Hello,

We sell kits for small model aircraft and classroom robots, and we need a sub-micro 180 degree hobby servo to pack with them. We expect to take 500,000 a year.

It has to drop into our existing bays. The opening is 23.5 x 12.1 mm, with two 2 mm screws 28 mm apart on the centre line. The output axis stands 5.7 mm from the midpoint of the screws, toward the lead end. There is 17 mm free below the mounting face and 36 mm of length above it. Our horns fit a 20-tooth spline, 4.67 mm over the teeth, and are held by a 2 x 6 mm screw. The spline's tip must stand 14.3 mm above the mounting face, with at least 3 mm of spline free.

At 6 V it should hold 1.5 kg at 10 mm (0.147 N m), turn 60 degrees in 0.09 s, and work steadily at a third of that load. The supply is 4.8 to 6 V, and each servo may draw 4 W. Pulses of 0.5 to 2.5 ms at 50 Hz, in 3.3 or 5 V logic, cover the travel. The mass should be 9 g with the lead, without a horn.

Children press horns on with up to 20 N, drive them into the end of travel and block them. None of that should ruin the servo. The lead needs 160 mm free and a JR socket for three 0.64 mm square pins at 2.54 mm pitch. A tug on it must not reach the electrical joints. Use is dry, but sheds get damp and warm.

The maker has presswork, turning, die casting, plastics moulding, gear cutting and electronics assembly, and buys from the usual motor, bearing, spring, fastener and cable suppliers.

Regards

## Design

## What the bay and the horn demand

The stall load is 1.5 × 9.81 × 0.010 = 0.147 N m, with 14.7 N sideways at the spline. The speed is 667°/s, or 111 rpm. Pressing on a horn adds 20 N downward. The bay leaves a body about 11.7 mm wide, and the 9 g limit rules out much metal.

Heights below are from the servo's underside. The mounting face is at 15.4 mm and the spline tip at 29.7.

## Fitting motor, sensor and gears into 23 mm

| Choice | Taken | Alternative and why it loses |
|---|---|---|
| Gear layout | Four meshes zigzag between two axes; motor to output 11.8 mm | Each gear on its own axis in a row: 5.8 + 3 × 6.0 = 23.8 mm of centres, longer than the opening |
| Motor | Upright, flats toward the ends: 8 mm of length | Lying lengthwise: 12 mm plus bush and rear boss is 13.3; with the 9 mm sensor 22.3, against 21.3 inside |
| Angle sensor | Potentiometer under the output; its shaft also carries a gear and guides the output | Magnet and Hall chip: the gear and the output's lower end would need another shaft |
| Case | Three stacked sections | Two lengthwise halves: the seam would split the bearing seat and gear sockets |
| Gears | Nylon | Brass: the three compound wheels' discs, about 220 mm³, would weigh 1.9 g instead of 0.3 |
| Output bearing | Ball bearing | Plain bush: 44 N × 0.2 × 2.5 mm = 22 N mm of friction, 15% of the stall torque |

## From 29,000 rpm to 111

The motor is a 10 x 8 x 12 mm brushed type, with 29,000 rpm free and 1.05 mN m stalled at 6 V. The meshes are 9:49, 9:39, 7:23 and 7:23, which gives 254.7:1.

- **Torque:** at a current cap of 0.62 A, which the bridge doesn't have yet, the motor gives 1.05 × 0.62 × 9 / 6 = 0.976 mN m. At 90% a mesh, 0.976 × 254.7 × 0.9⁴ = 163 mN m, against 147 needed. At the cap's lower end, 0.59 A, it is 155.
- **Speed:** 29,000 / 254.7 = 114 rpm before drag. The 3 rpm of margin is thin.

The output tooth force is 147 / 4.6 = 32 N. Going back toward the motor, the meshes carry about 11, 3.7 and 1 N. Faces grow to suit: 0.7, 1.2, 1.4 and 3.6 mm. Modules are 0.2, 0.25, 0.4 and 0.4. The fine meshes have long teeth to keep their overlap when play is taken up. Root stresses are estimated at up to 45 MPa in the plain nylon first gear and 90 MPa in the glass-filled ones, still to be tested. Damp plain nylon yields at about 45 MPa, so the first gear needs wider teeth or a stronger grade.

## Holding the two gear axes

The first and third gears run on a hardened 1 mm pin, held in blind sockets in the deck and the top case 8.2 mm apart. The last mesh pushes it with 32 / cos 22.5° = 35 N, which bends it by 35 × 6.0 × 2.2 / 8.2 = 56 N mm. Over a section modulus of 0.098 mm³ that is 570 MPa; hardened steel bears over 1,500.

The output turns in a 5 x 8 x 2 mm bearing above, and on the potentiometer's 1.2 mm shaft below. The deck boss that guides this shaft ends 8.4 mm under the bearing's centre. With horn and tooth forces in line, the bearing sees 14.7 × 13.5 / 8.4 + 35 × 5.0 / 8.4 = 44 N.

A flat on the shaft keys it to the output gear, and crush ribs remove the play there. The gear seats on the shaft's tip, so a push on the horn runs down into the potentiometer and leaves the second gear free. Ribs and a wedged key hold the potentiometer, and the board and cover back it.

## Stopping before the sensor does

A lug on the output gear meets a rib in the top case 5° past each end of travel. The force is 147 / 4.5 = 33 N on about 0.8 mm², or 40 MPa. The potentiometer's 220° is never used up.

## Pieces for half a million a year

| Piece | Material | Process |
|---|---|---|
| Top case, middle case, bottom cover | PBT-GF30 | Injection moulded |
| First gear | PA6 | Injection moulded |
| Second, third and output gears | PA6-GF30 | Injection moulded |
| Control board | FR4 | Etched and assembled in panels |
| Motor with brass pinion, potentiometer, bearing, pin, screws, lead, socket | As supplied | Bought |

At this volume moulds pay, and they form seats, teeth and stops in one shot. Outer walls draft by 0.6° and locating lips by 5°. Walls are mostly 0.9 mm, and 0.6 to 0.8 beside wheels and motor. Filled PBT is stiff at that thickness and, unlike nylon, does not swell and move the gear centres. It makes the case about 1 g heavier than ABS would.

Plain nylon runs quietly against the brass pinion. Its wheel grows in damp, so the first mesh gets 0.055 mm of backlash and a 0.09 mm tip gap.

## Board and lead

The board lies under the potentiometer, whose three pins solder straight into it. It carries a controller, a 3.3 V regulator and an H-bridge, which must measure its own current and cap it at 0.62 A, give or take 0.03; the model's bridge has only short-circuit and heat cut-outs. Two wires run to the motor.

The three 1.1 mm cores leave through a notch in the cover. A tongue of the middle case closes it and clamps them to 0.85 mm when the case screws tighten.

## Building and opening it

1. Push potentiometer and motor into the middle case from below.
2. Fit the tested board with its wires, and solder the pins and motor tags in the open.
3. Slide on the cover, stand the servo on it and press in the gear pin.
4. Drop on the three gears and grease them. Centre the potentiometer and push on the output gear.
5. Press the bearing into the top case, lower that, and drive two 1.2 x 17 screws on a diagonal from below.
6. Latch the contacts into the socket, then sweep the travel and check the current.

For service, the same two screws free the top case and gears without unsoldering anything.

## Check against the brief

| Target | Verdict |
|---|---|
| Opening 23.5 x 12.1 | Met: 23.11 x 11.74 |
| 17 mm below, 36 mm long | Met: 15.4 and 32.2 |
| Screws and axis position | Positions met: holes at 28; axis 5.7 off the midpoint. Hole size missed: moulding strays by 0.1, so 2.03 can come out at 1.93; draw 2.2, which also covers the pitch |
| Spline and horn screw | Met: 20 teeth, 4.67 across, tip at 14.3, 3.4 free; pilot 5.4 deep |
| 0.147 N m | The motor gives 0.163 by calculation, 0.155 at the current cap's lower end; strength of teeth and shafts to be tested |
| 0.09 s per 60° | To be tested; drag may use the margin, 1.05 × 2.7 / 114 = 0.025 mN m at the motor, and starting from rest takes time too. A faster winding or lower ratio has to be worked out against the torque |
| A third of the load, steadily | To be tested for motor heat |
| 4.8 to 6 V, 4 W | To be tested: uncapped, 6 V / 9.28 Ω = 0.65 A, 3.9 W, plus 10 mA of logic; a winding a few per cent under 9 Ω would pass 4 W, so the bridge must get a current cap of 0.59 to 0.65 A, under the 4 / 6 − 0.01 = 0.657 A allowed; the stall load takes 0.62 × 147 / 163 = 0.56 A, but only if each mesh does give 90% |
| Pulses over 180° | To be tested; firmware unwritten |
| 9 g | Missed by estimate: about 10 g with the lead; to be weighed. An ABS case would save about 1 g, but the stop's 40 MPa is about all that ABS bears. Question to the buyer: will 10 g do, plus a clutch? |
| 20 N push | To be tested |
| End of travel | Missed at full speed, where teeth can strip; at stall torque the stop faces see 40 MPa, or 47 at the motor's full 171 mN m, to be tested |
| Blocked horn | Missed for a sudden block at full speed, where teeth can strip; by estimate missed for a steady stall in damp too. The controller is to cut the drive to a third after 2 s, but until then 0.65 A gives 171 mN m. The glass-filled roots then see 90 × 171 / 147 = 105 MPa, against 110, to be tested; the first gear's see 45 × 171 / 147 = 52, against 45, so it needs the wider teeth or stronger grade |
| 160 mm lead, JR socket | Met: about 180 mm; three ways at 2.54 |
| Tug on the lead | To be tested |
| Damp and warmth | To be tested in the first mesh; with the hole for the motor's bush 0.055 mm too close, 0.055 − 2 × 0.055 × tan 20° = 0.015 mm of backlash is left, and the bush's play in that hole can use this up, so the wheel's swelling must be calculated and backlash added to suit |
| 500,000 a year | Processes suit it; not costed |

There is no clutch, so a blow on the horn, or a block at full speed, can strip teeth. A clutch would need room and mass, but the third gear must get one between its wheel and pinion. Damp glass-filled teeth bear about 110 MPa, so it must slip between 147 and at most 147 × 110 / 90 = 180 N mm at the output; whether it fits in a wheel 1.4 mm thick, and keeps to that range through damp and wear, has to be worked out and tested. The model below doesn't have this clutch yet, and the servo can't be released without it.

Weak spots I accept:
- The moulded pinions have rims of only 0.38 to 0.54 mm round their bores.
- The first wheel's well leaves 0.2 mm of boss on one side of the potentiometer's shaft; below it the deck is 0.75 mm thick.
- Gear bores and axes need close moulding. The final sweep must catch tight first meshes.
- Lost motion between motor and output is estimated at 2°.

design.py (build123d, millimetres) builds the pieces and their assembly, and ends with product, the parts list, where each made piece names the folder of its shop programs. Its other words: bodies: what moves as one, the first standing still; joins: how the copies of a body hold; joints: a tree, each at 0 in the pose drawn; couples: gears, screws, belts and cables; cables: drawn only; order: each copy with the way it comes from, and how far; show: about six seconds of the product at work; yearly: how many are made in a year; spec: the ratings, loads, sizes and flows of such a product; drives: what moves each axis; tools: tool points with their payload; tolerances: datums, sizes and fits that matter, by piece. Part 1 of 2:

FILE: design.py
"""Sub-micro 180 degree hobby servo, 9 g: 0.147 N m and 0.09 s per 60 degrees at 6 V.

The output axis is Z through the origin; the lead leaves toward +Y and the motor stands toward -Y.
Case sections and gears are built at the height where they sit.
"""
from math import acos, cos, hypot, pi, radians, sin, tan

from build123d import *


BODY_L = 23.11
BODY_W = 11.74
LOWER_SEAM = 8
UPPER_SEAM = 15.4
ROOF_Z = 22.05
TURRET_Z = 26.3
LEAD_END = BODY_W / 2
MOTOR_END = LEAD_END - BODY_L
MID_Y = (LEAD_END + MOTOR_END) / 2
CORNER_R = 0.4
EDGE_R = 0.2
SEAM_CHAMFER = 0.1
INSIDE_R = 0.25
DRAFT = 0.6
ENTRY_DRAFT = 5  # on the lips
WALL = 0.9
LEAD_IN = 0.2

# Fits. Moulded sizes may stray by 0.1; the bores, seats and heights that carry the drive are held to the bands below
PLAY = 0.06  # a side, between parts that locate each other
BORE_PLAY = 0.04  # of running fits, on the diameter
SLIP = 0.03  # on the diameter, where a journal, shaft or bush is pushed in with a finger
END_PLAY = 0.2  # of each gear stack, 0.04 to 0.36 at the limits
BACKSTOP_GAP = 0.15  # round the board and under lips
PIN_GRIP = 0.01
PINION_GRIP = 0.02

# Bands, under and over the size as drawn
BORE_BAND = [-0.025, 0.04]  # on the gear pin and the sensor's shaft
PIN_SOCKET_BAND = [-0.03, 0.03]
BUSH_BAND = [-0.03, 0.045]
SEAT_BAND = [-0.05, 0.05]  # of motor and potentiometer, with their ribs
BEARING_BAND = [-0.03, 0.055]  # of the seat, with its ribs
JOURNAL_BAND = [-0.055, 0.02]
LUG_BAND = [0, 0.09]
AXIS_ZONE, BUSH_ZONE = 0.1, 0.11  # diameters within which an axis lies
PLACE = 0.06  # plus or minus, of the faces of gears and top case that set the end play

# Seats of motor and potentiometer: each slips in, and crush ribs hold it
SEAT_H = 2.8
RIB_R = 0.3
RIB_GRIP = 0.045  # a side
RIB_ENTRY = 0.8
MOTOR_RIB_X = 2

# Top case; the tabs fit the 9 g servo bay, 23.5 x 12.1, with two 2 mm screws
TAB_SPAN = 32.2
TAB_W = 11.4
TAB_T = 1.5
TAB_HOLE = 2.03
TAB_HOLE_PITCH = 28
SLOPE_Y = -10.4
SLOPE_DROP = 0.55
TURRET_D = 11.8
TURRET_HOLE = 5.2
TURRET_BLEND = 0.25
BOX_W = 5.9
BOX_END = -8.6
BOX_Z = 25.5
BOX_R = 0.4
PIN_BOSS_D = 2.5
FIELD = (10, 5.2)  # the sunk field in the sloping roof
FIELD_R = 0.8
FIELD_DEPTH = 0.1
DIMPLE_Y = -12.4
DIMPLE_D = 2.2
DIMPLE_DEPTH = 0.15
DIMPLE_PIP = 0.8
ROOF_FALL = SLOPE_DROP / (SLOPE_Y - MOTOR_END)
DIMPLE_Z = ROOF_Z - ROOF_FALL * (SLOPE_Y - DIMPLE_Y) - FIELD_DEPTH - DIMPLE_DEPTH
WHEEL_GAP = 0.15  # between wheels or lug and the case
PIN_WEB_W = 2.2
BOX_POCKET = (1.05, 2.4)

# Middle case
WELL_Z = UPPER_SEAM - 0.35  # floor of the deck's well for the first wheel
DECK_T = 0.75  # under the well
CEILING_Z = WELL_Z - DECK_T
THRUST_D = 2.6  # of the pad under gear 1 and the boss under gear 2
DECK_LIP = (0.6, 0.6)  # thick and high
GATE_BOSS_D, GATE_BOSS_Y = 1.4, -15.3
DECK_LIP_GAP = 6.4  # where the first wheel passes
LIP_T = 0.4
LIP_H = 0.5
END_LIP_L = 5.6
SIDE_LIP = (-7, 2.8)  # from and to along Y
PIN_RIB_W = 2.6

# Bottom cover
CHAMFER_L = 5
CHAMFER_H = 3.6
BOTTOM_R = 0.8
MOTOR_END_SEAT = 1.4
MOTOR_GAP = 0.3  # between the motor and the cover
BOARD_RIB = (0.8, 0.9)  # standing out from the wall, and wide
BOARD_RIB_Y = (-4.2, 1)
MOTOR_PAD_D = (3.4, 1.8)

# The lead lies in a notch that is open to the cover's rim. A tongue of the middle case shuts it, and the screws clamp the lead between its jaw and the sill.
WINDOW_W = 3.5
WINDOW_NIP = 0.85  # on cores of 1.1
WINDOW_SLANT = 40
WINDOW_WAY = Vector(0, cos(radians(WINDOW_SLANT)), -sin(radians(WINDOW_SLANT)))
WINDOW_ACROSS = WINDOW_WAY.cross(Vector(1, 0, 0))
JAW_BACK = 0.5  # from the end wall to where the jaw meets the chamfer
JAW = Vector(0, LEAD_END - JAW_BACK, CHAMFER_H * (1 - JAW_BACK / CHAMFER_L))
NOTCH_DRAFT = 3  # the mould's halves shut on each other along these flanks
TONGUE_T = 1.15
WINGS_W, WINGS_Z = 4.7, 4.7  # they hold the tongue behind the cover's wall

# Case screws: the moulds have four seats, and two screws stand on a diagonal
SCREW_D = 1.2
SCREW_L = 17
SCREW_HEAD = (2.3, 1)
SCREW_INSET = 1.2
SCREW_HOLE = 1.35
SCREW_PILOT = 1
RECESS_R = 1.3
POST_R = 1.3
SCREW_X = BODY_W / 2 - SCREW_INSET
SCREW_SEATS = [(side * SCREW_X, y, z) for y, z in ((LEAD_END - SCREW_INSET, CHAMFER_H), (MOTOR_END + SCREW_INSET, MOTOR_END_SEAT)) for side in (1, -1)]
SCREWS = (SCREW_SEATS[0], SCREW_SEATS[3])

# Gear train, 254.7 : 1, greased. A mesh is (module, teeth of the pinion, teeth of the wheel), from the motor on.
# Stalled, the meshes carry 1, 3.7, 11 and 32 N. With one tooth taking it all, notch and thin rim counted, the roots see 25 to 45 MPa in the plain nylon
# first gear and 45 to 90 in the glass-filled others, which bear 110
MESHES = ((0.2, 9, 49), (0.25, 9, 39), (0.4, 7, 23), (0.4, 7, 23))
WHEEL_FACES = (0.7, 1.2, 1.4, 3.6)
# The two fine meshes have long teeth, which keep their overlap with all play taken up; the first has room for its wheel to swell
PRESSURE_ANGLE = (20, 20, 22.5, 22.5)
SHIFT = (0.7, 0.7, 0.35, 0.35)  # in modules, plus on pinions and minus on wheels
PINION_ADDENDUM = (0.75, 0.75, 0.9, 0.9)  # in modules
WHEEL_ADDENDUM = (1.35, 1.35, 1, 1)  # in modules
ROOT_GAP = (0.45, 0.25, 0.2, 0.2)  # in modules
BACKLASH = (0.055, 0.04, 0.04, 0.04)
TOOTH_CHAMFER = 0.2  # on the ends that slide into mesh
TIER_GAP = 0.3  # between one wheel and the next above
GATE_RING_R, GATE_DIMPLE_D = 1.9, 0.9  # the three gates of a compound gear lie sunk in its underside
THRUST_PAD_H = 0.15
PIN_D = 1
PIN_L = 12
PIN_Z = 13.15
PIN_Y = -MESHES[3][0] * sum(MESHES[3][1:]) / 2
MOTOR_Y = PIN_Y - MESHES[0][0] * sum(MESHES[0][1:]) / 2
WHEEL_Z = [WELL_Z + THRUST_PAD_H + TIER_GAP * k + sum(WHEEL_FACES[:k]) for k in range(4)]
WHEEL_TOP = [z + face for z, face in zip(WHEEL_Z, WHEEL_FACES)]
WHEEL_R = [module * (teeth / 2 + WHEEL_ADDENDUM[k] - SHIFT[k]) for k, (module, _, teeth) in enumerate(MESHES)]
PINION_R = [module * (teeth / 2 + PINION_ADDENDUM[k] + SHIFT[k]) for k, (module, teeth, _) in enumerate(MESHES)]
PIN_FACE_Z = WHEEL_TOP[3] + TOOTH_CHAMFER + END_PLAY  # the top case's thrust face over gear 3
PINION_Z = WELL_Z
PINION_H = 1.6

# Output: the 20-tooth spline of 9 g servo horns, with a pilot for the 2 mm horn screw
TRAVEL = 180
OVERTRAVEL = 5  # to the stops at each end
TIP_Z = 29.7
SPLINE_D = 4.67
SPLINE_ROOT_D = 4.25
SPLINE_TEETH = 20
HORN_PILOT = 1.7
HORN_PILOT_DEPTH = 5.4  # a 2 x 6 screw through the horn stays off the floor
SHOULDER_D = 5.6
WHEEL_RECESS = (3.2, 6, 2.4)  # inner and outer diameter, depth
HUB_Z = WHEEL_Z[3] + END_PLAY  # gear 2 floats under the hub

# End stops: one lug on the output wheel meets either end of a rib in the top case, on 0.8 mm2 (40 MPa at the stall torque)
LUG_ANGLE = 40
LUG_R = (4.08, 4.95)  # it runs beside the bearing's lower edge
LUG_ROOT_H = 0.3
STOP_ANGLE = 360 - TRAVEL - 2 * OVERTRAVEL - LUG_ANGLE
STOP_GAP = END_PLAY + 0.05  # over wheel and lug
STOP_Z = WHEEL_TOP[3] + STOP_GAP
LUG_TOP = STOP_Z + 0.95

# Top ball bearing MR85, pressed lightly between crush ribs in the top case; the output's journal slips into it
BEARING_BORE, BEARING_D, BEARING_W = 5, 8, 2
BEARING_Z = 23.6
BEARING_RIMS = (5.9, 7.1)
BALL_D, BALLS = 1, 11
BEARING_RIBS, BEARING_RIB_ENTRY = 6, 0.3

# Motor, size M10
MOTOR_D, MOTOR_FLATS, MOTOR_L = 10, 8, 12
MOTOR_SHAFT = 1
UNIT_PLAY = 0.05  # inside the bought units
MOTOR_BUSH = (4, 0.6)
MOTOR_REAR_BOSS = (3.6, 0.7)
CAN_T = 0.4
END_CAP_T = 1.4
ROTOR_D = 6
MOTOR_TAG_X = 3.4
TAG = (0.9, 0.2, 0.9)  # solder tags: wide, thick, standing out

# Potentiometer
POT_D, POT_H = 9, 3.2
POT_FLOOR, POT_WALL, POT_WAFER = 0.8, 0.6, 0.3
POT_KEY = (1.2, 0.4)  # wide, standing out
POT_KEY_TURN = -45  # toward a corner of the case
KEYWAY_DRAFT = 1.5  # the key wedges in it
POT_LEG = (0.6, 1.2)
POT_SHAFT = 1.2
POT_HUB = 1.9
POT_FLAT = 0.25
POT_TIP_Z = 23.6  # it enters the output gear before the teeth meet, and the gear seats on it
POT_GAP = 0.3  # from the shaft's hub to the deck, and from the foot of its flat to the output gear's ramp
POT_FLAT_L = 2.7
FLAT_RAMP = 0.7  # in the hole, where it turns the shaft's flat into line
FLAT_RIB = (0.15, RIB_GRIP, 0.6)  # two crush ribs take up the play at the flat: wide, grip, apart
LAND_GRIP = 0.03  # of the crush land behind the shaft, which keeps it against those ribs
POT_PIN = (0.4, 0.2, 0.6)  # wide, thick, standing out under the board

# Control board and wires
BOARD_W, BOARD_T = 9.6, 0.8
BOARD_Y = (-7.3, 4.5)
BOARD_CORNER = 2.1
BOARD_Z = LOWER_SEAM - BACKSTOP_GAP - BOARD_T
LEAD_PADS = [(k * 1.8, 1.9) for k in (-1, 0, 1)]  # signal, supply, ground
POT_PADS = [(k * 1.5, 3.3) for k in (-1, 0, 1)]  # the potentiometer's pins: logic rail, wiper, ground
MOTOR_PADS = [(k * 3.7, -6.2) for k in (-1, 1)]
WIRE_HOLE = 0.6
WIRE_D = 0.6
CORE_D = 1.1

# Socket: JR servo connector for three 0.64 square pins at 2.54 pitch
SOCKET_PITCH = 2.54
SOCKET_L = 14.3
SOCKET_NOSE = (7.8, 2.55)
SOCKET_GRIP = (8.3, 2.9, 5.2)  # wide, thick, long
SOCKET_KEY = 0.6  # chamfers of the two lower edges
SOCKET_WAY = (1.8, 1.6)
SOCKET_WINDOW_END = 10.8
LATCH = (1.1, 3.1)
CONTACT_BOX = (1.5, 5.1)
CONTACT_T = 0.2
CONTACT_CRIMP_Y = 4.6
SOCKET_AT = Location((42, -3.8, 0), 2)

LEAD_RUN = [(0.6, 8.6, 70), (6, 13.6, 25), (11, 14.9, 20), (17.5, 11.7, 20), (20.3, 4.5, 0), (18.5, -4.1, -45), (13.7, -12.7, -50), (11.4, -20.4, -20),
            (13.2, -26.4, 0), (17.2, -28.5, 5), (21.5, -26.5, 20), (23.8, -20.4, 30), (22, -10.8, 30), (21.5, -2.8, 25), (23.4, 5.1, 20), (28.6, 7.9, 15),
            (33.2, 5.5, 25), (34.7, 0.6, 25), (31.6, -8.6, -15), (28, -17.4, -5), (29.9, -23.7, 15), (35.7, -26.6, 25), (41.8, -23.8, 28), (44.4, -17, 40)]

BASE = (Align.CENTER, Align.CENTER, Align.MIN)
HANG = (Align.CENTER, Align.CENTER, Align.MAX)


def level(z):
    return Plane.XY.offset(z)


def downward(z):
    """A sketch plane that faces down and keeps Y."""
    return Plane((0, 0, z), x_dir=(-1, 0, 0), z_dir=(0, 0, -1))


def drafted(plan, start, end, angle=DRAFT):
    """The plan extruded from the height start to the height end, narrowing on the way."""
    plane = level(start) if end > start else downward(start)
    with BuildPart() as prism:
        extrude(plane * plan, abs(end - start))
        draft(prism.faces().filter_by(lambda face: abs(face.normal_at().Z) < 0.01), plane, angle)
    return prism.part


def case_plan(inset=0):
    with BuildSketch() as plan:
        with Locations((0, MID_Y)):
            RectangleRounded(BODY_W - 2 * inset, BODY_L - 2 * inset, CORNER_R)
    return plan.sketch


def corner_patch(x, y, radius):
    """The corner of the case round the screw at x, y, reaching past both walls."""
    reach = SCREW_INSET
    with BuildSketch() as patch:
        with Locations((x + (reach if x > 0 else -reach), y + (reach if y > MID_Y else -reach))):
            RectangleRounded(2 * (reach + radius), 2 * (reach + radius), radius)
    return patch.sketch


def room_plan(play=0):
    """Inside of the walls, less the four screw posts, with every corner rounded."""
    with BuildSketch() as plan:
        add(case_plan(WALL + play))
        for x, y, _ in SCREW_SEATS:
            add(corner_patch(x, y, POST_R + play), mode=Mode.SUBTRACT)
        offset(amount=-CORNER_R)
        offset(amount=CORNER_R)
    return plan.sketch


def lip_plan(play=0):
    """The three lips by which the middle case enters the cover; the tongue stands for a fourth."""
    with BuildSketch() as plan:
        with Locations((0, MOTOR_END)):
            Rectangle(END_LIP_L + 2 * play, BODY_L / 2)
        with Locations((0, sum(SIDE_LIP) / 2)):
            Rectangle(BODY_W, SIDE_LIP[1] - SIDE_LIP[0] + 2 * play)
        add(case_plan(WALL - LIP_T - play), mode=Mode.INTERSECT)
        add(case_plan(WALL + play), mode=Mode.SUBTRACT)
    return plan.sketch


def notch_slab(width, inner, outer, bottom):
    """A slab that hangs from the lower seam between two Y, drafted like the walls; its flanks close in to the width at the sill."""
    seam = downward(LOWER_SEAM)
    spread = (LOWER_SEAM - JAW.Z + WINDOW_NIP) * tan(radians(NOTCH_DRAFT))
    with BuildPart() as slab:
        with BuildSketch(seam):
            with Locations((0, (inner + outer) / 2)):
                Rectangle(width + 2 * spread, outer - inner)
        extrude(amount=LOWER_SEAM - bottom)
        draft(slab.faces().filter_by(lambda face: abs(face.normal_at().X) > 0.9), seam, NOTCH_DRAFT)
        draft(slab.faces().filter_by(lambda face: abs(face.normal_at().Y) > 0.9), seam, DRAFT)
    return slab.part


def chamfer_plane(inset=0):
    """The bottom chamfer, or a plane so far inside it; it faces into the case."""
    return Plane((0, LEAD_END, CHAMFER_H), x_dir=(1, 0, 0), z_dir=(0, -CHAMFER_H, CHAMFER_L)).offset(inset)


def clamp_plane(below=0):
    """The tongue's jaw, or a plane so far under it; it faces up."""
    return Plane(JAW, x_dir=(1, 0, 0), z_dir=-WINDOW_ACROSS).offset(-below)


def crush_rib(x, y, bottom=CEILING_Z - SEAT_H, top=CEILING_Z, entry=RIB_ENTRY):
    """A round rib along a seat, with a tapered entry at its lower end."""
    with BuildPart() as rib:
        with Locations((x, y, bottom)):
            Cone(RIB_R / 2, RIB_R, entry, align=BASE)
        with Locations((x, y, top)):
            Cylinder(RIB_R, top - bottom - entry, align=HANG)
    return rib.part


def motor_plan(grow=0, y=0):
    with BuildSketch() as plan:
        with Locations((0, y)):
            Circle(MOTOR_D / 2 + grow)
            Rectangle(2 * MOTOR_D, MOTOR_FLATS + 2 * grow, mode=Mode.INTERSECT)
    return plan.sketch


def sector(inner, outer, start, end):
    with BuildSketch() as plan:
        with BuildLine():
            small = CenterArc((0, 0), inner, start, end - start)
            large = CenterArc((0, 0), outer, start, end - start)
            Line(small @ 0, large @ 0)
            Line(small @ 1, large @ 1)
        make_face()
    return plan.sketch


def polar(radius, angle):
    return radius * cos(angle), radius * sin(angle)


def flank_foot(base_r, root_r, half_gap):
    """The radius at which a full round root runs tangent into the involute; half_gap is the angle at the base circle."""
    if root_r < base_r * (1 - sin(half_gap)) / cos(half_gap):
        return base_r
    angle = 0.6  # pressure angle at the round's centre, by Newton's method
    for _ in range(8):
        angle -= (1 / cos(angle) - tan(angle) + angle - half_gap - root_r / base_r) * (1 + 1 / sin(angle))
    return base_r * hypot(1, angle - half_gap)


def involute_teeth(mesh, teeth, shift, addendum, dedendum, first):
    """Outline of a spur gear of that mesh, with round roots and one tooth pointing at the angle first."""
    module = MESHES[mesh][0]
    alpha, pitch_r, step = radians(PRESSURE_ANGLE[mesh]), module * teeth / 2, 2 * pi / teeth
    base_r = pitch_r * cos(alpha)
    tip_r, root_r = pitch_r + module * (shift + addendum), pitch_r + module * (shift - dedendum)
    half_at_base = (pi / 2 + 2 * shift * tan(alpha) - BACKLASH[mesh] / 2 / module) / teeth + tan(alpha) - alpha
    foot_r = flank_foot(base_r, root_r, step / 2 - half_at_base)
    radii = [foot_r + (tip_r - foot_r) * (k / 4) ** 1.5 for k in range(5)]
    flank = [(r, half_at_base - tan(acos(base_r / r)) + acos(base_r / r)) for r in radii]
    with BuildSketch() as outline:
        with BuildLine():
            for k in range(teeth):
                middle = radians(first) + k * step
                rising = Spline(*[polar(r, middle - half) for r, half in flank])
                falling = Spline(*[polar(r, middle + half) for r, half in reversed(flank)])
                ThreePointArc(rising @ 1, polar(tip_r, middle), falling @ 0)
                ThreePointArc(falling @ 1, polar(root_r, middle + step / 2), polar(foot_r, middle + step - flank[0][1]))
        make_face()
    return outline.sketch


def pinion_plan(mesh):
    """The pinion of a mesh, with a tooth toward its wheel."""
    teeth, dedendum = MESHES[mesh][1], WHEEL_ADDENDUM[mesh] + ROOT_GAP[mesh]
    return involute_teeth(mesh, teeth, SHIFT[mesh], PINION_ADDENDUM[mesh], dedendum, -90 if mesh == 2 else 90)


def wheel_plan(mesh):
    """The wheel of a mesh, with a gap toward its pinion."""
    teeth, dedendum = MESHES[mesh][2], PINION_ADDENDUM[mesh] + ROOT_GAP[mesh]
    return involute_teeth(mesh, teeth, -SHIFT[mesh], WHEEL_ADDENDUM[mesh], dedendum, (90 if mesh == 2 else -90) + 180 / teeth)


def toothed(plan, tip_r, start, end, size=TOOTH_CHAMFER):
    """Teeth from the height start to the height end, where they are chamfered."""
    length, way = abs(end - start), (0, 0, end - start)
    with BuildPart() as teeth:
        extrude(level(start) * plan, length, dir=way)
        add(Solid.make_cone(tip_r - size + length, tip_r - size, length, Plane((0, 0, start), z_dir=way)), mode=Mode.INTERSECT)
    return teeth.part


def lead_in(x, y, z, diameter, opens, size=LEAD_IN):
    """The cone that chamfers a hole's mouth at height z; opens is 1 for a mouth that faces up, -1 for down."""
    return Solid.make_cone(diameter / 2 + size, diameter / 2, size, Plane((x, y, z), z_dir=(0, 0, -opens)))


def screw_way(x, y, wide, narrow):
    """A clearance hole from a drafted core pin, between the heights of its wide and its narrow end."""
    length = abs(narrow - wide)
    return Solid.make_cone(SCREW_HOLE / 2 + length * tan(radians(DRAFT)), SCREW_HOLE / 2, length, Plane((x, y, wide), z_dir=(0, 0, narrow - wide)))


def roof_edges(part):
    """The outline of the level and the sloping roof, without the crease between them."""
    roof = part.faces().filter_by(lambda face: face.normal_at().Z > 0.9)
    return [edge for edge in roof.edges() if abs(edge.center().Y - SLOPE_Y) > 0.01]


def make_top_case():
    under_roof, seat_z = ROOF_Z - WALL, LUG_TOP + STOP_GAP
    with BuildPart() as case:
        # Body with its sloping roof
        extrude(level(UPPER_SEAM) * case_plan(), ROOF_Z - UPPER_SEAM, taper=DRAFT)
        with BuildSketch(Plane.YZ) as slope:
            Polygon((SLOPE_Y, ROOF_Z), (SLOPE_Y, TURRET_Z), (MOTOR_END, TURRET_Z), (MOTOR_END, ROOF_Z - SLOPE_DROP), align=None)
        extrude(amount=BODY_W, both=True, mode=Mode.SUBTRACT)
        fillet(roof_edges(case.part), EDGE_R)

        # Turret, flush with the sides, and the blend round its foot; then gear box and pin boss
        with BuildPart() as turret:
            with BuildSketch(level(under_roof)):
                Circle(TURRET_D / 2)
            extrude(amount=TURRET_Z - under_roof, taper=DRAFT)
            fillet(turret.edges().group_by(Axis.Z)[-1], EDGE_R)
            extrude(level(UPPER_SEAM) * case_plan(), TIP_Z - UPPER_SEAM, taper=DRAFT, mode=Mode.INTERSECT)
        with BuildPart():
            with BuildSketch(Plane.XZ):
                with Locations((TURRET_D / 2 - 0.03 + TURRET_BLEND, ROOF_Z + TURRET_BLEND)):
                    Rectangle(2 * TURRET_BLEND, 2 * TURRET_BLEND, align=Align.MAX)
                    Circle(TURRET_BLEND, mode=Mode.SUBTRACT)
            revolve()
            add(drafted(case_plan(EDGE_R + 0.1), under_roof + WALL / 2, TURRET_Z), mode=Mode.INTERSECT)
        with BuildPart() as box:
            with BuildSketch(level(under_roof)):
                RectangleRounded(BOX_W, -BOX_END, BOX_R + 0.1, align=(Align.CENTER, Align.MAX))
            extrude(amount=BOX_Z - under_roof, taper=DRAFT)
            fillet(box.edges().group_by(Axis.Z)[-1], BOX_R)
        with BuildPart() as boss:
            with BuildSketch(level(BOX_Z - BOX_R)):
                SlotCenterPoint((0, PIN_Y + 1), (0, PIN_Y), PIN_BOSS_D)
            extrude(amount=TURRET_Z - BOX_Z + BOX_R)
            fillet(boss.edges().group_by(Axis.Z)[-1], BOX_R)

        # Sunk field in the sloping roof, with its dimple
        with BuildSketch(Plane((0, SLOPE_Y, ROOF_Z), x_dir=(1, 0, 0), z_dir=(0, -ROOF_FALL, 1)).offset(FIELD_DEPTH)):
            RectangleRounded(FIELD[0] + 2 * FIELD_DEPTH, FIELD[1] + 2 * FIELD_DEPTH, FIELD_R, align=(Align.CENTER, Align.MAX))
        extrude(amount=-2 * FIELD_DEPTH, taper=45, mode=Mode.SUBTRACT)
        with Locations((0, DIMPLE_Y, DIMPLE_Z)):
            Cone(DIMPLE_D / 2 - DIMPLE_DEPTH, DIMPLE_D / 2 + DIMPLE_DEPTH, 2 * DIMPLE_DEPTH, align=BASE, mode=Mode.SUBTRACT)
            Cone(DIMPLE_PIP / 2, DIMPLE_PIP / 3, DIMPLE_DEPTH * 0.75, align=BASE)

        # Mounting tabs
        with BuildPart() as tabs:
            with BuildSketch(level(UPPER_SEAM)):
                with Locations((0, MID_Y)):
                    RectangleRounded(TAB_W, TAB_SPAN, CORNER_R)
            extrude(amount=TAB_T, taper=DRAFT)
            fillet(tabs.edges().group_by(Axis.Z)[-1], EDGE_R / 2)
            with Locations((0, MID_Y, UPPER_SEAM)):
                with GridLocations(0, TAB_HOLE_PITCH, 1, 2):
                    Hole(TAB_HOLE / 2)

        # Room for the gears, scalloped beside the wheels
        with BuildPart(mode=Mode.SUBTRACT) as room:
            add(drafted(room_plan(), UPPER_SEAM, under_roof))
            extrude(Pos(0, 0, -WALL) * slope.sketch, BODY_W, both=True, mode=Mode.SUBTRACT)
            fillet(roof_edges(room.part), INSIDE_R)
            for y, radius, top in ((0, WHEEL_R[1], seat_z), (PIN_Y, WHEEL_R[0], under_roof)):
                with BuildSketch(level(UPPER_SEAM)):
                    with Locations((0, y)):
                        Circle(radius + WHEEL_GAP)
                extrude(amount=top - UPPER_SEAM, taper=DRAFT)
            with Locations((0, PIN_Y, under_roof)):
                with GridLocations(PIN_WEB_W + BOX_POCKET[0], 0, 2, 1):
                    with Locations((0, -0.5)):
                        Box(*BOX_POCKET, BOX_Z - WALL - under_roof - 0.3, align=BASE)

        # Stop rib, which carries the bearing's seat down to its full width, and the seat with its crush ribs
        rib = sector(BEARING_RIMS[1] / 2, WHEEL_R[1] + WHEEL_GAP, -90 - STOP_ANGLE / 2, -90 + STOP_ANGLE / 2)
        extrude(level(STOP_Z) * rib, seat_z - STOP_Z, dir=(0, 0, 1))
        with Locations((0, 0, BEARING_Z + BEARING_W)):
            Cylinder((BEARING_D + SLIP) / 2, BEARING_Z + BEARING_W - STOP_Z, align=HANG, mode=Mode.SUBTRACT)
            Cylinder(sum(BEARING_RIMS) / 4, 2 * PLAY, mode=Mode.SUBTRACT)
            Hole(TURRET_HOLE / 2)
        for k in range(BEARING_RIBS):
            x, y = polar(BEARING_D / 2 + RIB_R - RIB_GRIP, 2 * pi * k / BEARING_RIBS)
            add(crush_rib(x, y, seat_z, BEARING_Z + BEARING_W, BEARING_RIB_ENTRY))
        with BuildPart(mode=Mode.SUBTRACT):
            add([lead_in(0, 0, z, BEARING_D + SLIP, -1, LEAD_IN / 2) for z in (STOP_Z, seat_z)])
            extrude(level(seat_z) * rib, LEAD_IN, dir=(0, 0, 1), mode=Mode.SUBTRACT)

        # Room for the last pinion, pin socket and screw pilots
        with Locations((0, PIN_Y, PIN_FACE_Z)):
            Cylinder(PINION_R[3] + WHEEL_GAP, PIN_FACE_Z - under_roof, align=HANG, mode=Mode.SUBTRACT)
            Cylinder((PIN_D + SLIP) / 2, PIN_Z + PIN_L + TIER_GAP - PIN_FACE_Z, align=BASE, mode=Mode.SUBTRACT)
        add(lead_in(0, PIN_Y, PIN_FACE_Z, PIN_D + SLIP, -1), mode=Mode.SUBTRACT)
        for x, y, _ in SCREW_SEATS:
            with Locations((x, y, UPPER_SEAM)):
                Cylinder(SCREW_PILOT / 2, under_roof - (SLOPE_DROP if y < SLOPE_Y else 0) - UPPER_SEAM, align=BASE, mode=Mode.SUBTRACT)
            add(lead_in(x, y, UPPER_SEAM, SCREW_PILOT, -1), mode=Mode.SUBTRACT)
    return case.part


def make_middle_case():
    seat_z = CEILING_Z - SEAT_H
    slack = PLAY + (seat_z - LOWER_SEAM) * tan(radians(DRAFT))
    divider_y = MOTOR_Y + MOTOR_FLATS / 2 + slack + WALL
    with BuildPart() as case:
        extrude(level(LOWER_SEAM) * case_plan(), UPPER_SEAM - LOWER_SEAM, taper=DRAFT)
        chamfer(case.edges().group_by(Axis.Z)[-1], SEAM_CHAMFER)

        # Gear deck, with the lips that locate the top case and a boss for the gate
        with BuildSketch() as lips:
            add(room_plan(PLAY))
            add(room_plan(PLAY + DECK_LIP[0]), mode=Mode.SUBTRACT)
            with Locations((0, PIN_Y)):
                Rectangle(BODY_W, DECK_LIP_GAP, mode=Mode.SUBTRACT)
        for lip in lips.faces():
            add(drafted(lip, UPPER_SEAM, UPPER_SEAM + DECK_LIP[1], ENTRY_DRAFT))
        with Locations((0, GATE_BOSS_Y, UPPER_SEAM)):
            Cylinder(GATE_BOSS_D / 2, DECK_LIP[1], align=BASE)

        # The boss under gear 2 guides the sensor's shaft; gear 1 runs in a well, on a pad
        with Locations((0, 0, UPPER_SEAM)):
            Cylinder(THRUST_D / 2, WHEEL_Z[1] - UPPER_SEAM, align=BASE)
        with Locations((0, PIN_Y, WELL_Z)):
            Cylinder(WHEEL_R[0] + WHEEL_GAP, WHEEL_Z[1] - WELL_Z, align=BASE, mode=Mode.SUBTRACT)
            Cylinder(THRUST_D / 2, THRUST_PAD_H, align=BASE)

        # Motor pocket; the front bush sets the first mesh
        extrude(level(LOWER_SEAM) * motor_plan(slack, MOTOR_Y), seat_z - LOWER_SEAM, taper=DRAFT, mode=Mode.SUBTRACT)
        with BuildPart(mode=Mode.SUBTRACT) as seat:
            extrude(level(seat_z) * motor_plan(SLIP, MOTOR_Y), SEAT_H)
            chamfer(seat.edges().group_by(Axis.Z)[-1], 0.3)
        with Locations((0, MOTOR_Y, CEILING_Z)):
            Hole((MOTOR_BUSH[0] + SLIP) / 2)
        add(lead_in(0, MOTOR_Y, CEILING_Z, MOTOR_BUSH[0] + SLIP, -1, LEAD_IN / 2), mode=Mode.SUBTRACT)

        # Potentiometer pocket with its keyway, cored out beside the pin's rib
        with BuildSketch() as pocket:
            Rectangle(POT_D + 2 * slack, -MOTOR_Y, align=(Align.CENTER, Align.MAX))
            add(motor_plan(slack + WALL, MOTOR_Y), mode=Mode.SUBTRACT)
            fillet(pocket.vertices().group_by(Axis.Y)[0], CORNER_R)
            Circle(POT_D / 2 + slack)
        add(drafted(pocket.sketch, LOWER_SEAM, seat_z), mode=Mode.SUBTRACT)
        with BuildPart(mode=Mode.SUBTRACT) as coring:
            with BuildSketch(level(seat_z)):
                with Locations((0, divider_y + slack)):
                    with GridLocations((POT_D + PIN_RIB_W) / 2, 0, 2, 1):
                        RectangleRounded((POT_D - PIN_RIB_W) / 2, -divider_y - POT_D / 4, CORNER_R, align=(Align.CENTER, Align.MIN))
            extrude(amount=SEAT_H)
            fillet(coring.edges().group_by(Axis.Z)[-1], INSIDE_R)
        with BuildPart(mode=Mode.SUBTRACT) as seat:
            with Locations((0, 0, seat_z)):
                Cylinder(POT_D / 2 + SLIP, SEAT_H, align=BASE)
            chamfer(seat.edges().group_by(Axis.Z)[-1], LEAD_IN / 2)
        taper = (CEILING_Z - LOWER_SEAM) * tan(radians(KEYWAY_DRAFT))
        with BuildSketch() as keyway:
            Rectangle(POT_KEY[0] + 2 * (taper - RIB_GRIP), POT_D / 2 + POT_KEY[1] + PLAY + taper, POT_KEY_TURN, align=(Align.CENTER, Align.MIN))
        add(drafted(keyway.sketch, LOWER_SEAM, CEILING_Z, KEYWAY_DRAFT), mode=Mode.SUBTRACT)
        with Locations((0, 0, CEILING_Z)):
            Hole((POT_SHAFT + BORE_PLAY) / 2)
        add(lead_in(0, 0, CEILING_Z, POT_SHAFT + BORE_PLAY, -1), mode=Mode.SUBTRACT)

        # Crush ribs: six on the motor, four on the potentiometer
        behind = RIB_R - RIB_GRIP
        for side in (-1, 1):
            add(crush_rib(side * (MOTOR_D / 2 + behind), MOTOR_Y))
            add([crush_rib(x, MOTOR_Y + side * (MOTOR_FLATS / 2 + behind)) for x in (-MOTOR_RIB_X, MOTOR_RIB_X)])
        add([crush_rib(*polar(POT_D / 2 + behind, k * pi / 2)) for k in range(4)])

        # Pin socket, screw holes and lips
        with Locations((0, PIN_Y, PIN_Z)):
            Cylinder((PIN_D - PIN_GRIP) / 2, WHEEL_Z[0] - PIN_Z, align=BASE, mode=Mode.SUBTRACT)
        add(lead_in(0, PIN_Y, WHEEL_Z[0], PIN_D - PIN_GRIP, 1, LEAD_IN / 2), mode=Mode.SUBTRACT)
        for x, y, _ in SCREW_SEATS:
            add(screw_way(x, y, LOWER_SEAM, UPPER_SEAM), mode=Mode.SUBTRACT)
        extrude(downward(LOWER_SEAM) * lip_plan(), LIP_H, taper=ENTRY_DRAFT)

        # Tongue over the lead, flush with the cover, with a rounded jaw and two wings
        with BuildPart() as tongue:
            add(notch_slab(WINDOW_W - 2 * PLAY, LEAD_END - TONGUE_T, LEAD_END, MOTOR_END_SEAT))
            split(bisect_by=chamfer_plane())
            split(bisect_by=clamp_plane())
            fillet(tongue.faces().sort_by(Axis(JAW, WINDOW_ACROSS))[-1].edges().filter_by(Axis.X), EDGE_R)
            with BuildPart() as wings:
                add(notch_slab(WINGS_W, LEAD_END - TONGUE_T, LEAD_END - WALL + LIP_T, WINGS_Z))
                chamfer(wings.faces().sort_by(Axis.Z)[0].edges(), LEAD_IN)
    return case.part


def cover_outside():
    """The cover as a block, with its chamfer, the four recesses for screw heads and its rounded bottom edges."""
    with BuildPart() as body:
        extrude(downward(LOWER_SEAM) * case_plan(), LOWER_SEAM, taper=DRAFT)
        chamfer(body.edges().group_by(Axis.Z)[-1], SEAM_CHAMFER)
        split(bisect_by=chamfer_plane())
        for x, y, seat in SCREW_SEATS:
            add(drafted(corner_patch(x, y, RECESS_R), 0, seat), mode=Mode.SUBTRACT)
        floor = body.faces().sort_by(Axis.Z)[0].edges()
        fillet([*floor.filter_by(Axis.Y).sort_by(SortBy.LENGTH)[-2:], floor.sort_by(Axis.Y)[0]], BOTTOM_R)
    return body.part


def make_bottom_cover():
    motor_z = CEILING_Z - MOTOR_L
    with BuildPart() as cover:
        add(cover_outside())

        # Room for motor and board, with the board's backstops
        with BuildPart(mode=Mode.SUBTRACT) as room:
            add(drafted(room_plan(), LOWER_SEAM, WALL))
            fillet(room.edges().group_by(Axis.Z)[0], INSIDE_R)
            split(bisect_by=chamfer_plane(WALL))
            for x, y, seat in SCREW_SEATS:
                add(drafted(corner_patch(x, y, RECESS_R + WALL - 0.1), 0, seat + WALL - 0.1), mode=Mode.SUBTRACT)
            extrude(downward(LOWER_SEAM) * motor_plan(3 * PLAY, MOTOR_Y), LOWER_SEAM - motor_z + MOTOR_GAP, taper=DRAFT)
            extrude(downward(LOWER_SEAM) * lip_plan(PLAY), LIP_H + BACKSTOP_GAP)
            stop_y = BOARD_Y[0] - BACKSTOP_GAP - BOARD_RIB[1] / 2
            for y, top in (*((y, BOARD_Z - BACKSTOP_GAP) for y in BOARD_RIB_Y), (stop_y, LOWER_SEAM - LEAD_IN)):
                with BuildSketch():
                    with Locations((0, y)):
                        with GridLocations(BODY_W - 2 * WALL, 0, 2, 1):
                            Rectangle(2 * BOARD_RIB[0], BOARD_RIB[1])
                extrude(amount=top, taper=DRAFT, mode=Mode.SUBTRACT)

        # The lead's notch, down to its slanting sill, and the rebate for the tongue's wings
        with BuildPart(mode=Mode.SUBTRACT):
            add(notch_slab(WINDOW_W, LEAD_END - 3 * WALL, LEAD_END + WALL, MOTOR_END_SEAT))
            split(bisect_by=clamp_plane(WINDOW_NIP))
            add(notch_slab(WINGS_W + 2 * PLAY, LEAD_END - 2 * WALL, LEAD_END - WALL + LIP_T + PLAY, WINGS_Z - BACKSTOP_GAP))

        # Ring that backs the motor's press fit
        with BuildSketch(level(WALL)):
            with Locations((0, MOTOR_Y)):
                Circle(MOTOR_PAD_D[0] / 2)
                Circle(MOTOR_PAD_D[1] / 2, mode=Mode.SUBTRACT)
        extrude(amount=motor_z - MOTOR_REAR_BOSS[1] - MOTOR_GAP - WALL)

        # Screw holes
        for x, y, seat in SCREW_SEATS:
            add(screw_way(x, y, LOWER_SEAM, seat), mode=Mode.SUBTRACT)
    return cover.part


def make_motor_pinion():
    """Brass; the motor comes with it pressed on"""
    with BuildPart() as pinion:
        add(toothed(pinion_plan(0), PINION_R[0], PINION_Z, PINION_Z + PINION_H))
        with Locations((0, 0, PINION_Z + PINION_H)):
            Hole((MOTOR_SHAFT - PINION_GRIP) / 2)
    return pinion.part


def gate_places():
    return [polar(GATE_RING_R, radians(angle)) for angle in (30, 150, 270)]


def compound_gear(mesh, shaft, top):
    """The wheel of one mesh under the pinion of the next, running free on its shaft"""
    with BuildPart() as gear:
        extrude(level(WHEEL_Z[mesh]) * wheel_plan(mesh), WHEEL_FACES[mesh])
        add(toothed(pinion_plan(mesh + 1), PINION_R[mesh + 1], WHEEL_TOP[mesh], top))
        with Locations((0, 0, top)):
            Hole((shaft + BORE_PLAY) / 2)
        add(lead_in(0, 0, WHEEL_Z[mesh], shaft + BORE_PLAY, -1, LEAD_IN / 2), mode=Mode.SUBTRACT)
        for x, y in gate_places():
            add(lead_in(x, y, WHEEL_Z[mesh], GATE_DIMPLE_D - LEAD_IN, -1, LEAD_IN / 2), mode=Mode.SUBTRACT)
    return gear.part


def make_first_gear():
    return compound_gear(0, PIN_D, WHEEL_Z[2])


def make_second_gear():
    return compound_gear(1, POT_SHAFT, WHEEL_Z[3])


def make_third_gear():
    return compound_gear(2, PIN_D, PIN_FACE_Z - END_PLAY)


def make_output_gear():
    tooth, spline_h, crown_r = 2 * pi / SPLINE_TEETH, TIP_Z - TURRET_Z, SPLINE_ROOT_D / 2 - 0.05
    with BuildPart() as gear:
        # Wheel, cored out from below round the hub that stands clear of gear 2, with the stop lug
        add(toothed(wheel_plan(3), WHEEL_R[3], WHEEL_TOP[3], WHEEL_Z[3]))
        with BuildPart(mode=Mode.SUBTRACT) as recess:
            with BuildSketch(level(WHEEL_Z[3])):
                Circle(WHEEL_RECESS[1] / 2)
                Circle(WHEEL_RECESS[0] / 2, mode=Mode.SUBTRACT)
            extrude(amount=WHEEL_RECESS[2])
            fillet(recess.edges().group_by(Axis.Z)[-1], CORNER_R)
        with Locations((0, 0, HUB_Z)):
            Cylinder(WHEEL_RECESS[1] / 2, END_PLAY, align=HANG, mode=Mode.SUBTRACT)
        for inner, height in ((BEARING_BORE / 2, LUG_ROOT_H), (LUG_R[0], LUG_TOP - WHEEL_TOP[3])):
            lug = sector(inner, LUG_R[1], 90 - LUG_ANGLE / 2, 90 + LUG_ANGLE / 2)
            extrude(level(WHEEL_TOP[3]) * lug, height, dir=(0, 0, 1))

        # Shoulder, bearing journal and spline
        with Locations((0, 0, WHEEL_TOP[3])):
            Cylinder(SHOULDER_D / 2, BEARING_Z - END_PLAY - WHEEL_TOP[3], align=BASE)
            Cylinder((BEARING_BORE - SLIP) / 2, TURRET_Z - WHEEL_TOP[3], align=BASE)
        chamfer(gear.edges().group_by(Axis.Z)[-1], LEAD_IN / 2)
        with BuildPart():
            with BuildSketch(level(TURRET_Z)):
                corners = ((SPLINE_ROOT_D, -0.42), (SPLINE_D, -0.12), (SPLINE_D, 0.12), (SPLINE_ROOT_D, 0.42))
                Polygon(*[polar(d / 2, (k + part) * tooth) for k in range(SPLINE_TEETH) for d, part in corners], align=None)
            extrude(amount=spline_h)
            with Locations((0, 0, TIP_Z)):
                Cone(crown_r + spline_h, crown_r, spline_h, align=HANG, mode=Mode.INTERSECT)
        with Locations((0, 0, TIP_Z)):
            Cylinder(HORN_PILOT / 2, HORN_PILOT_DEPTH, align=HANG, mode=Mode.SUBTRACT)
        add(lead_in(0, 0, TIP_Z, HORN_PILOT, 1, LEAD_IN / 2), mode=Mode.SUBTRACT)

        # Hole for the potentiometer's shaft: round where that bends most, then a ramp up to the flat, its crush ribs and the land that faces them
        flat_y, ramp_z, floor_z = POT_SHAFT / 2 - POT_FLAT, POT_TIP_Z - POT_FLAT_L + POT_GAP, POT_TIP_Z
        with BuildPart(mode=Mode.SUBTRACT):
            with Locations((0, 0, HUB_Z)):
                Cylinder((POT_SHAFT + SLIP) / 2, floor_z - HUB_Z, align=BASE)
            with BuildSketch(Plane.YZ):
                Polygon((flat_y + SLIP, floor_z), (flat_y + SLIP, ramp_z + FLAT_RAMP), (POT_SHAFT / 2 + SLIP, ramp_z), (POT_SHAFT / 2 + SLIP, floor_z), align=None)
            extrude(amount=POT_SHAFT, both=True, mode=Mode.SUBTRACT)
        with BuildSketch(*[Plane.YZ.offset(side * FLAT_RIB[2] / 2) for side in (-1, 1)]):
            rib_y, rib_z = flat_y - FLAT_RIB[1], ramp_z + FLAT_RAMP
            Polygon((rib_y, floor_z), (rib_y, rib_z + FLAT_RAMP), (flat_y + SLIP, rib_z), (flat_y + SLIP, floor_z), align=None)
        extrude(amount=FLAT_RIB[0] / 2, both=True)
        with BuildSketch(Plane.YZ):
            land_y, wall_y = LAND_GRIP - POT_SHAFT / 2, -POT_SHAFT / 2 - SLIP
            Polygon((land_y, floor_z), (wall_y, floor_z), (wall_y, rib_z), (land_y, rib_z + FLAT_RAMP), align=None)
        extrude(amount=POT_SHAFT / 2, both=True)
        add(lead_in(0, 0, HUB_Z, POT_SHAFT + SLIP, -1, LEAD_IN / 2), mode=Mode.SUBTRACT)
    return gear.part


def make_gear_pin():
    with BuildPart() as pin:
        Cylinder(PIN_D / 2, PIN_L, align=BASE)
        chamfer(pin.edges().filter_by(GeomType.CIRCLE), LEAD_IN / 2)
    return pin.part


def bearing_ring(bore, outside):
    with BuildPart() as ring:
        Cylinder(outside / 2, BEARING_W, align=BASE)
        Hole(bore / 2)
        chamfer(ring.edges().filter_by(GeomType.CIRCLE), 0.08)
        with Locations((0, 0, BEARING_W / 2)):
            Torus(sum(BEARING_RIMS) / 4, BALL_D / 2 + (0.01 if bore == BEARING_BORE else -0.04), mode=Mode.SUBTRACT)
    return ring.part


def make_bearing_inner_ring():
    return bearing_ring(BEARING_BORE, BEARING_RIMS[0])


def make_bearing_outer_ring():
    with BuildPart() as ring:
        add(bearing_ring(BEARING_RIMS[1], BEARING_D))
        with Locations((0, 0, BEARING_W / 2)):
            with PolarLocations(sum(BEARING_RIMS) / 4, BALLS, 8):
                Sphere(BALL_D / 2, rotation=(0, 0, 180))
    return ring.part


def make_motor_can():
    """Drawn can with its two ferrite magnets and front bush; the front face is z = 0"""
    depth = MOTOR_L - END_CAP_T
    with BuildPart() as can:
        extrude(motor_plan(), -depth)
        fillet(can.edges().group_by(Axis.Z)[-1], CAN_T + 0.1)
        extrude(level(-CAN_T) * motor_plan(-CAN_T), -depth, mode=Mode.SUBTRACT)
        for side in (0, 180):
            magnet = sector(ROTOR_D / 2 + 0.2, MOTOR_D / 2 - CAN_T / 2, side - 48, side + 48)
            extrude(level(-1.2) * magnet, 6.8, dir=(0, 0, -1))
        Cylinder(MOTOR_BUSH[0] / 2, MOTOR_BUSH[1], align=BASE)
        Hole(MOTOR_SHAFT / 2 + 0.015)
    return can.part


def make_motor_end_cap():
    with BuildPart() as cap:
        extrude(level(-MOTOR_L) * motor_plan(), END_CAP_T)
        with Locations((0, 0, -MOTOR_L)):
            Cylinder(MOTOR_REAR_BOSS[0] / 2, MOTOR_REAR_BOSS[1], align=HANG)
            Cylinder(MOTOR_SHAFT / 2 + 0.015, END_CAP_T, align=BASE, mode=Mode.SUBTRACT)
            with GridLocations(2 * MOTOR_TAG_X, 0, 2, 1):
                Box(*TAG[:2], END_CAP_T, align=BASE, mode=Mode.SUBTRACT)
    return cap.part


def make_motor_brush():
    """Leaf brush and solder tag in one"""
    with BuildPart() as brush:
        with Locations((MOTOR_TAG_X, 0, -MOTOR_L - TAG[2])):
            Box(*TAG[:2], TAG[2] + END_CAP_T + 1, align=BASE)
        with Locations((MOTOR_TAG_X, 0, -MOTOR_L + END_CAP_T + 0.6)):
            Box(MOTOR_TAG_X - 0.91, TAG[1], 0.6, align=(Align.MAX, Align.CENTER, Align.CENTER))
    return brush.part


def make_motor_rotor():
    """Shaft, three wound poles and commutator"""
    with BuildPart() as rotor:
        with Locations((0, 0, -MOTOR_L)):
            Cylinder(MOTOR_SHAFT / 2, MOTOR_L + PINION_Z + PINION_H - CEILING_Z, align=BASE)
        chamfer(rotor.edges().filter_by(GeomType.CIRCLE), 0.1)
        for pole in (0, 120, 240):
            extrude(level(-2.1) * sector(ROTOR_D / 2 - 0.5, ROTOR_D / 2, pole - 50, pole + 50), 5, dir=(0, 0, -1))
        with Locations((0, 0, -4.6)):
            with PolarLocations(1.5, 3):
                Box(2.3, 0.8, 5)
                Box(1.4, 2.2, 6.6)
        with Locations((0, 0, -CAN_T - UNIT_PLAY)):
            Cylinder(0.9, MOTOR_L - END_CAP_T - CAN_T - 2 * UNIT_PLAY, align=HANG)
    return rotor.part


def make_potentiometer_cup():
    """Resin cup with its key, and two legs on which the board lies; the rim is z = 0"""
    with BuildPart() as cup:
        Cylinder(POT_D / 2, POT_H, align=HANG)
        chamfer(cup.edges().group_by(Axis.Z)[-1], LEAD_IN)
        Box(POT_KEY[0], POT_D / 2 + POT_KEY[1], POT_H, (0, 0, POT_KEY_TURN), align=(Align.CENTER, Align.MIN, Align.MAX))
        Cylinder(POT_D / 2 - POT_WALL, POT_H - POT_FLOOR, align=HANG, mode=Mode.SUBTRACT)
        Hole((POT_SHAFT + UNIT_PLAY) / 2)
        with Locations((0, 0, -POT_H)):
            with GridLocations(POT_D - POT_LEG[0] - 2 * UNIT_PLAY, 0, 2, 1):
                Box(*POT_LEG, CEILING_Z - POT_H - BOARD_Z - BOARD_T, align=HANG)
            with Locations(*POT_PADS):
                Box(*POT_PIN[:2], POT_FLOOR, align=BASE, mode=Mode.SUBTRACT)
    return cup.part


def make_potentiometer_track():
    """The wafer that carries the carbon track, and its three pins, which pass through the board"""
    floor = POT_FLOOR - POT_H
    with BuildPart() as track:
        with BuildSketch(level(floor)):
            Circle(POT_D / 2 - POT_WALL - UNIT_PLAY)
            Circle(POT_HUB / 2 + UNIT_PLAY, mode=Mode.SUBTRACT)
        extrude(amount=POT_WAFER)
        with Locations(*[(x, y, floor) for x, y in POT_PADS]):
            Box(*POT_PIN[:2], CEILING_Z + floor - BOARD_Z + POT_PIN[2], align=HANG)
        chamfer(track.edges().group_by(Axis.Z)[0].filter_by(Axis.Y), POT_PIN[0] / 3)
    return track.part

def make_potentiometer_shaft():
    """Riveted shaft with hub, wiper and flat"""
    floor, tip = POT_FLOOR - POT_H, POT_TIP_Z - CEILING_Z
    with BuildPart() as shaft:
        with Locations((0, 0, -POT_H - 0.02)):
            Cylinder(POT_SHAFT / 2, POT_H + 0.02 + tip, align=BASE)
            Cylinder(POT_HUB / 2 + 0.2, 0.3, align=HANG)
        with Locations((0, 0, floor + 0.02)):
            Cylinder(POT_HUB / 2, -floor - POT_GAP, align=BASE)
        with Locations((0, 0, floor + POT_WAFER + 0.6)):
            Cylinder(2.1, 0.3, align=BASE)
            Box(1.2, 3.2, 0.3, align=(Align.CENTER, Align.MAX, Align.MIN))
        with Locations((0, -2.9, floor + POT_WAFER + 0.01)):
            Box(1.2, 0.6, 0.6, align=BASE)
        chamfer(shaft.edges().group_by(Axis.Z)[-1], LEAD_IN)
        with BuildSketch(Plane.YZ):
            flat_y, foot = POT_SHAFT / 2 - POT_FLAT, tip - POT_FLAT_L
            Polygon((flat_y - LEAD_IN / 2, tip), (flat_y, tip - LEAD_IN), (flat_y, foot), (POT_SHAFT, foot - POT_SHAFT + flat_y), (POT_SHAFT, tip), align=None)
        extrude(amount=POT_SHAFT, both=True, mode=Mode.SUBTRACT)
    return shaft.part


def board_outline():
    half, (rear, front) = BOARD_W / 2, BOARD_Y
    return [(-half, rear), (half, rear), (half, front - BOARD_CORNER), (half - BOARD_CORNER, front), (BOARD_CORNER - half, front), (-half, front - BOARD_CORNER)]


def make_control_board():
    with BuildPart() as board:
        with BuildSketch():
            Polygon(*board_outline(), align=None)
            with Locations(*LEAD_PADS, *POT_PADS, *MOTOR_PADS):
                Circle(WIRE_HOLE / 2, mode=Mode.SUBTRACT)
        extrude(amount=BOARD_T)
    return board.part


def make_case_screw():
    head_d, head_h = SCREW_HEAD
    with BuildPart() as screw:
        with BuildSketch(Plane.XZ):
            with BuildLine():
                Polyline((0, head_h), (0, -SCREW_L), (0.25, -SCREW_L), (SCREW_D / 2, 0.5 * SCREW_D - SCREW_L), (SCREW_D / 2, 0), (head_d / 2, 0), (head_d / 2, head_h / 2))
                TangentArc((head_d / 2, head_h / 2), ((head_d - head_h) / 2, head_h), tangent=(0, 1))
                Line(((head_d - head_h) / 2, head_h), (0, head_h))
            make_face()
        revolve(axis=Axis.Z)
        with Locations((0, 0, head_h)):
            with PolarLocations(0, 2, 0, 180):
                Box(1.2, 0.3, 0.6, align=HANG, mode=Mode.SUBTRACT)
    return screw.part


def make_socket_housing():
    grip_w, grip_t, grip_l = SOCKET_GRIP
    way_w, way_h = SOCKET_WAY
    axis_z, ahead = grip_t / 2, (Align.CENTER, Align.MIN, Align.CENTER)
    with BuildPart() as housing:
        with Locations((0, 0, axis_z)):
            Box(SOCKET_NOSE[0], SOCKET_L, SOCKET_NOSE[1], align=ahead)
        chamfer(housing.edges().filter_by(Axis.Y).group_by(Axis.Z)[0], SOCKET_KEY)
        fillet(housing.edges().filter_by(Axis.Z).group_by(Axis.Y)[-1], BOX_R)
        with BuildPart() as grip:
            with Locations((0, 0, axis_z)):
                Box(grip_w, grip_l, grip_t, align=ahead)
            fillet(grip.edges().filter_by(Axis.Y), EDGE_R)
        with GridLocations(SOCKET_PITCH, 0, 3, 1):
            with Locations((0, 0, axis_z)):
                Box(way_w, SOCKET_L - 0.8, way_h, align=ahead, mode=Mode.SUBTRACT)
                Box(0.9, SOCKET_L, 0.9, align=ahead, mode=Mode.SUBTRACT)
            with Locations((0, grip_l, axis_z)):
                Box(way_w, SOCKET_WINDOW_END - grip_l, grip_t, align=(Align.CENTER, Align.MIN, Align.MIN), mode=Mode.SUBTRACT)
        # A latch in each window drops behind its contact
        latch_top, latch_end = axis_z + SOCKET_NOSE[1] / 2, grip_l + LATCH[1]
        with BuildSketch(*[Plane.YZ.offset(k * SOCKET_PITCH) for k in (-1, 0, 1)]):
            Polygon((grip_l, axis_z + way_h / 2), (latch_end, axis_z + 0.4), (latch_end, latch_top - 0.1), (grip_l, latch_top), align=None)
        extrude(amount=LATCH[0] / 2, both=True)
    return housing.part


def make_socket_contact():
    side, length = CONTACT_BOX
    box_y, ahead = SOCKET_GRIP[2] + LATCH[1] + UNIT_PLAY, (Align.CENTER, Align.MIN, Align.CENTER)
    with BuildPart() as contact:
        with Locations((0, box_y, 0)):
            Box(side, length, side, align=ahead)
            Box(side - 2 * CONTACT_T, length, side - 2 * CONTACT_T, align=ahead, mode=Mode.SUBTRACT)
        # Two leaves press on the pin
        with Locations((0, box_y + length / 2, 0)):
            with GridLocations(side / 2 + 0.1, 0, 2, 1):
                Box(0.3, 1.2, 0.8)
        with Locations((0, box_y + 1.6, side / 2)):
            with GridLocations(side - CONTACT_T, 0, 2, 1):
                Box(0.5, 1.2, 0.6, mode=Mode.SUBTRACT)
        # Spine, conductor crimp and insulation crimp
        with Locations((0, CONTACT_CRIMP_Y / 2, (CONTACT_T - side) / 2 - 0.01)):
            Box(0.9, box_y, CONTACT_T - 0.02, align=ahead)
        with Locations((0, CONTACT_CRIMP_Y, -0.2)):
            Box(1.2, 2, 0.9, align=ahead)
        with BuildSketch(Plane.XZ.offset(-CONTACT_CRIMP_Y / 2)):
            RectangleRounded(side, side, 0.4)
            Circle(CORE_D / 2 + 0.02, mode=Mode.SUBTRACT)
        extrude(amount=-1.4)
    return contact.part


def cable(diameter, finish, points, first, last):
    """A cable through points on the case, smooth between the directions of its two ends."""
    points = [Vector(p) for p in points]
    legs = [b - a for a, b in zip(points, points[1:])]
    ways = [Vector(first), *(a.normalized() * b.length + b.normalized() * a.length for a, b in zip(legs, legs[1:])), Vector(last)]
    return {"d": diameter, "finish": finish, "through": [["case", list(p), list(w.normalized())] for p, w in zip(points, ways)]}


def lead_core(k, finish):
    """Core k of the ribbon, -1 signal, 0 supply, 1 ground: from its pad through the clamp and along the floor into its contact."""
    pad_x, pad_y = LEAD_PADS[k + 1]
    nip = JAW + WINDOW_ACROSS * WINDOW_NIP / 2 + Vector(k * CORE_D, 0, 0)
    points = [(pad_x, pad_y, BOARD_Z), *(nip + WINDOW_WAY * along for along in (-2.2, -0.6, 0.8))]
    track = [Vector(0, LEAD_END), *(Vector(x, y) for x, y, _ in LEAD_RUN), SOCKET_AT.position]
    for before, here, after, (_, _, lean) in zip(track, track[1:], track[2:], LEAD_RUN):
        left = Vector(0, 0, 1).cross(after - before).normalized()
        across = left * sin(radians(lean)) + Vector(0, 0, cos(radians(lean)))
        points.append(here + Vector(0, 0, CORE_D / 2 + CORE_D * across.Z + PLAY) - across * k * CORE_D)
    axis_z = SOCKET_GRIP[1] / 2
    fan = [(0.8 + 1.4 * k, -6, axis_z - 0.35 * k), (k * SOCKET_PITCH, -0.6, axis_z), (k * SOCKET_PITCH, 1, axis_z), (k * SOCKET_PITCH, CONTACT_CRIMP_Y, axis_z)]
    points += [(SOCKET_AT * Pos(p)).position for p in fan]
    return cable(CORE_D, finish, points, (0, 0, -1), points[-1] - points[-2])


def motor_wire(k, finish):
    (x, y), z = MOTOR_PADS[k], CEILING_Z - MOTOR_L - TAG[2] + WIRE_D / 2
    tag_x = MOTOR_TAG_X if x > 0 else -MOTOR_TAG_X
    points = [(tag_x, MOTOR_Y + TAG[1] / 2, z), (tag_x, y - 3, z), (tag_x, y - 0.9, z + 0.9), (x, y, z + 3), (x, y, BOARD_Z)]
    return cable(WIRE_D, finish, points, (0, 1, 0), (0, 0, 1))


def gear_tolerances(mesh, shaft, top):
    """A compound gear's bore and its two thrust faces."""
    bore, ends = [0, 0, WHEEL_TOP[mesh]], [[shaft / 2 + LEAD_IN, 0, z] for z in (WHEEL_Z[mesh], top)]
    return {"datums": [ends[0], bore], "features": [{"at": bore, "size": BORE_BAND}, *({"at": end, "place": PLACE} for end in ends)]}


if __name__ == "__main__":
    on_pin, motor_at, pot_at = Pos(0, PIN_Y), Pos(0, MOTOR_Y, CEILING_Z), Pos(0, 0, CEILING_Z)
    brush, screw, contact = make_motor_brush(), make_case_screw(), make_socket_contact()
    assembly = Compound(children=[
        Location() * make_middle_case(),  # Middle case-1
        Location() * make_top_case(),  # Top case-1
        Location() * make_bottom_cover(),  # Bottom cover-1
        *[Location(seat, (180, 0, 0)) * screw for seat in SCREWS],  # Case screw
        motor_at * make_motor_can(),  # Motor can-1
        motor_at * make_motor_end_cap(),  # Motor end cap-1
        *[motor_at * Rot(0, 0, turn) * brush for turn in (0, 180)],  # Motor brush
        motor_at * make_motor_rotor(),  # Motor rotor-1
        Pos(0, MOTOR_Y) * make_motor_pinion(),  # Motor pinion-1
        Pos(0, PIN_Y, PIN_Z) * make_gear_pin(),  # Gear pin-1
        on_pin * make_first_gear(),  # First gear-1
        Location() * make_second_gear(),  # Second gear-1
        on_pin * make_third_gear(),  # Third gear-1
        Location() * make_output_gear(),  # Output gear-1
        Pos(0, 0, BEARING_Z) * make_bearing_inner_ring(),  # Bearing inner ring-1
        Pos(0, 0, BEARING_Z) * make_bearing_outer_ring(),  # Bearing outer ring-1
        pot_at * make_potentiometer_cup(),  # Potentiometer cup-1
        pot_at * make_potentiometer_track(),  # Potentiometer track-1
        pot_at * make_potentiometer_shaft(),  # Potentiometer shaft-1
        Pos(0, 0, BOARD_Z) * make_control_board(),  # Control board-1
        SOCKET_AT * make_socket_housing(),  # Socket housing-1
        *[SOCKET_AT * Pos(k * SOCKET_PITCH, 0, SOCKET_GRIP[1] / 2) * contact for k in (-1, 0, 1)],  # Socket contact
    ])

MOTOR = "brushed DC motor M10, 10 x 8 x 12, three-pole ferrite, 6 V, 29000 rpm, 9 ohm, 1.05 mNm stalled, with a brass pinion of 9 teeth, module 0.2"
POTENTIOMETER = "servo potentiometer 9 mm, 5k linear, 220 degrees, three board pins, long flatted shaft of hard-drawn steel"
BEARING = "ball bearing MR85, 5 x 8 x 2"
SOCKET = "JR servo socket, 3 ways at 2.54, with gilded crimp contacts, 3 A"
STALL = 0.147  # N m at 6 V
UP, DOWN = [0, 0, 1], [0, 0, -1]

# Points on the faces that locate the drive
SEAM_FACE = [SCREW_X - SCREW_HOLE, LEAD_END - WALL / 2, UPPER_SEAM]
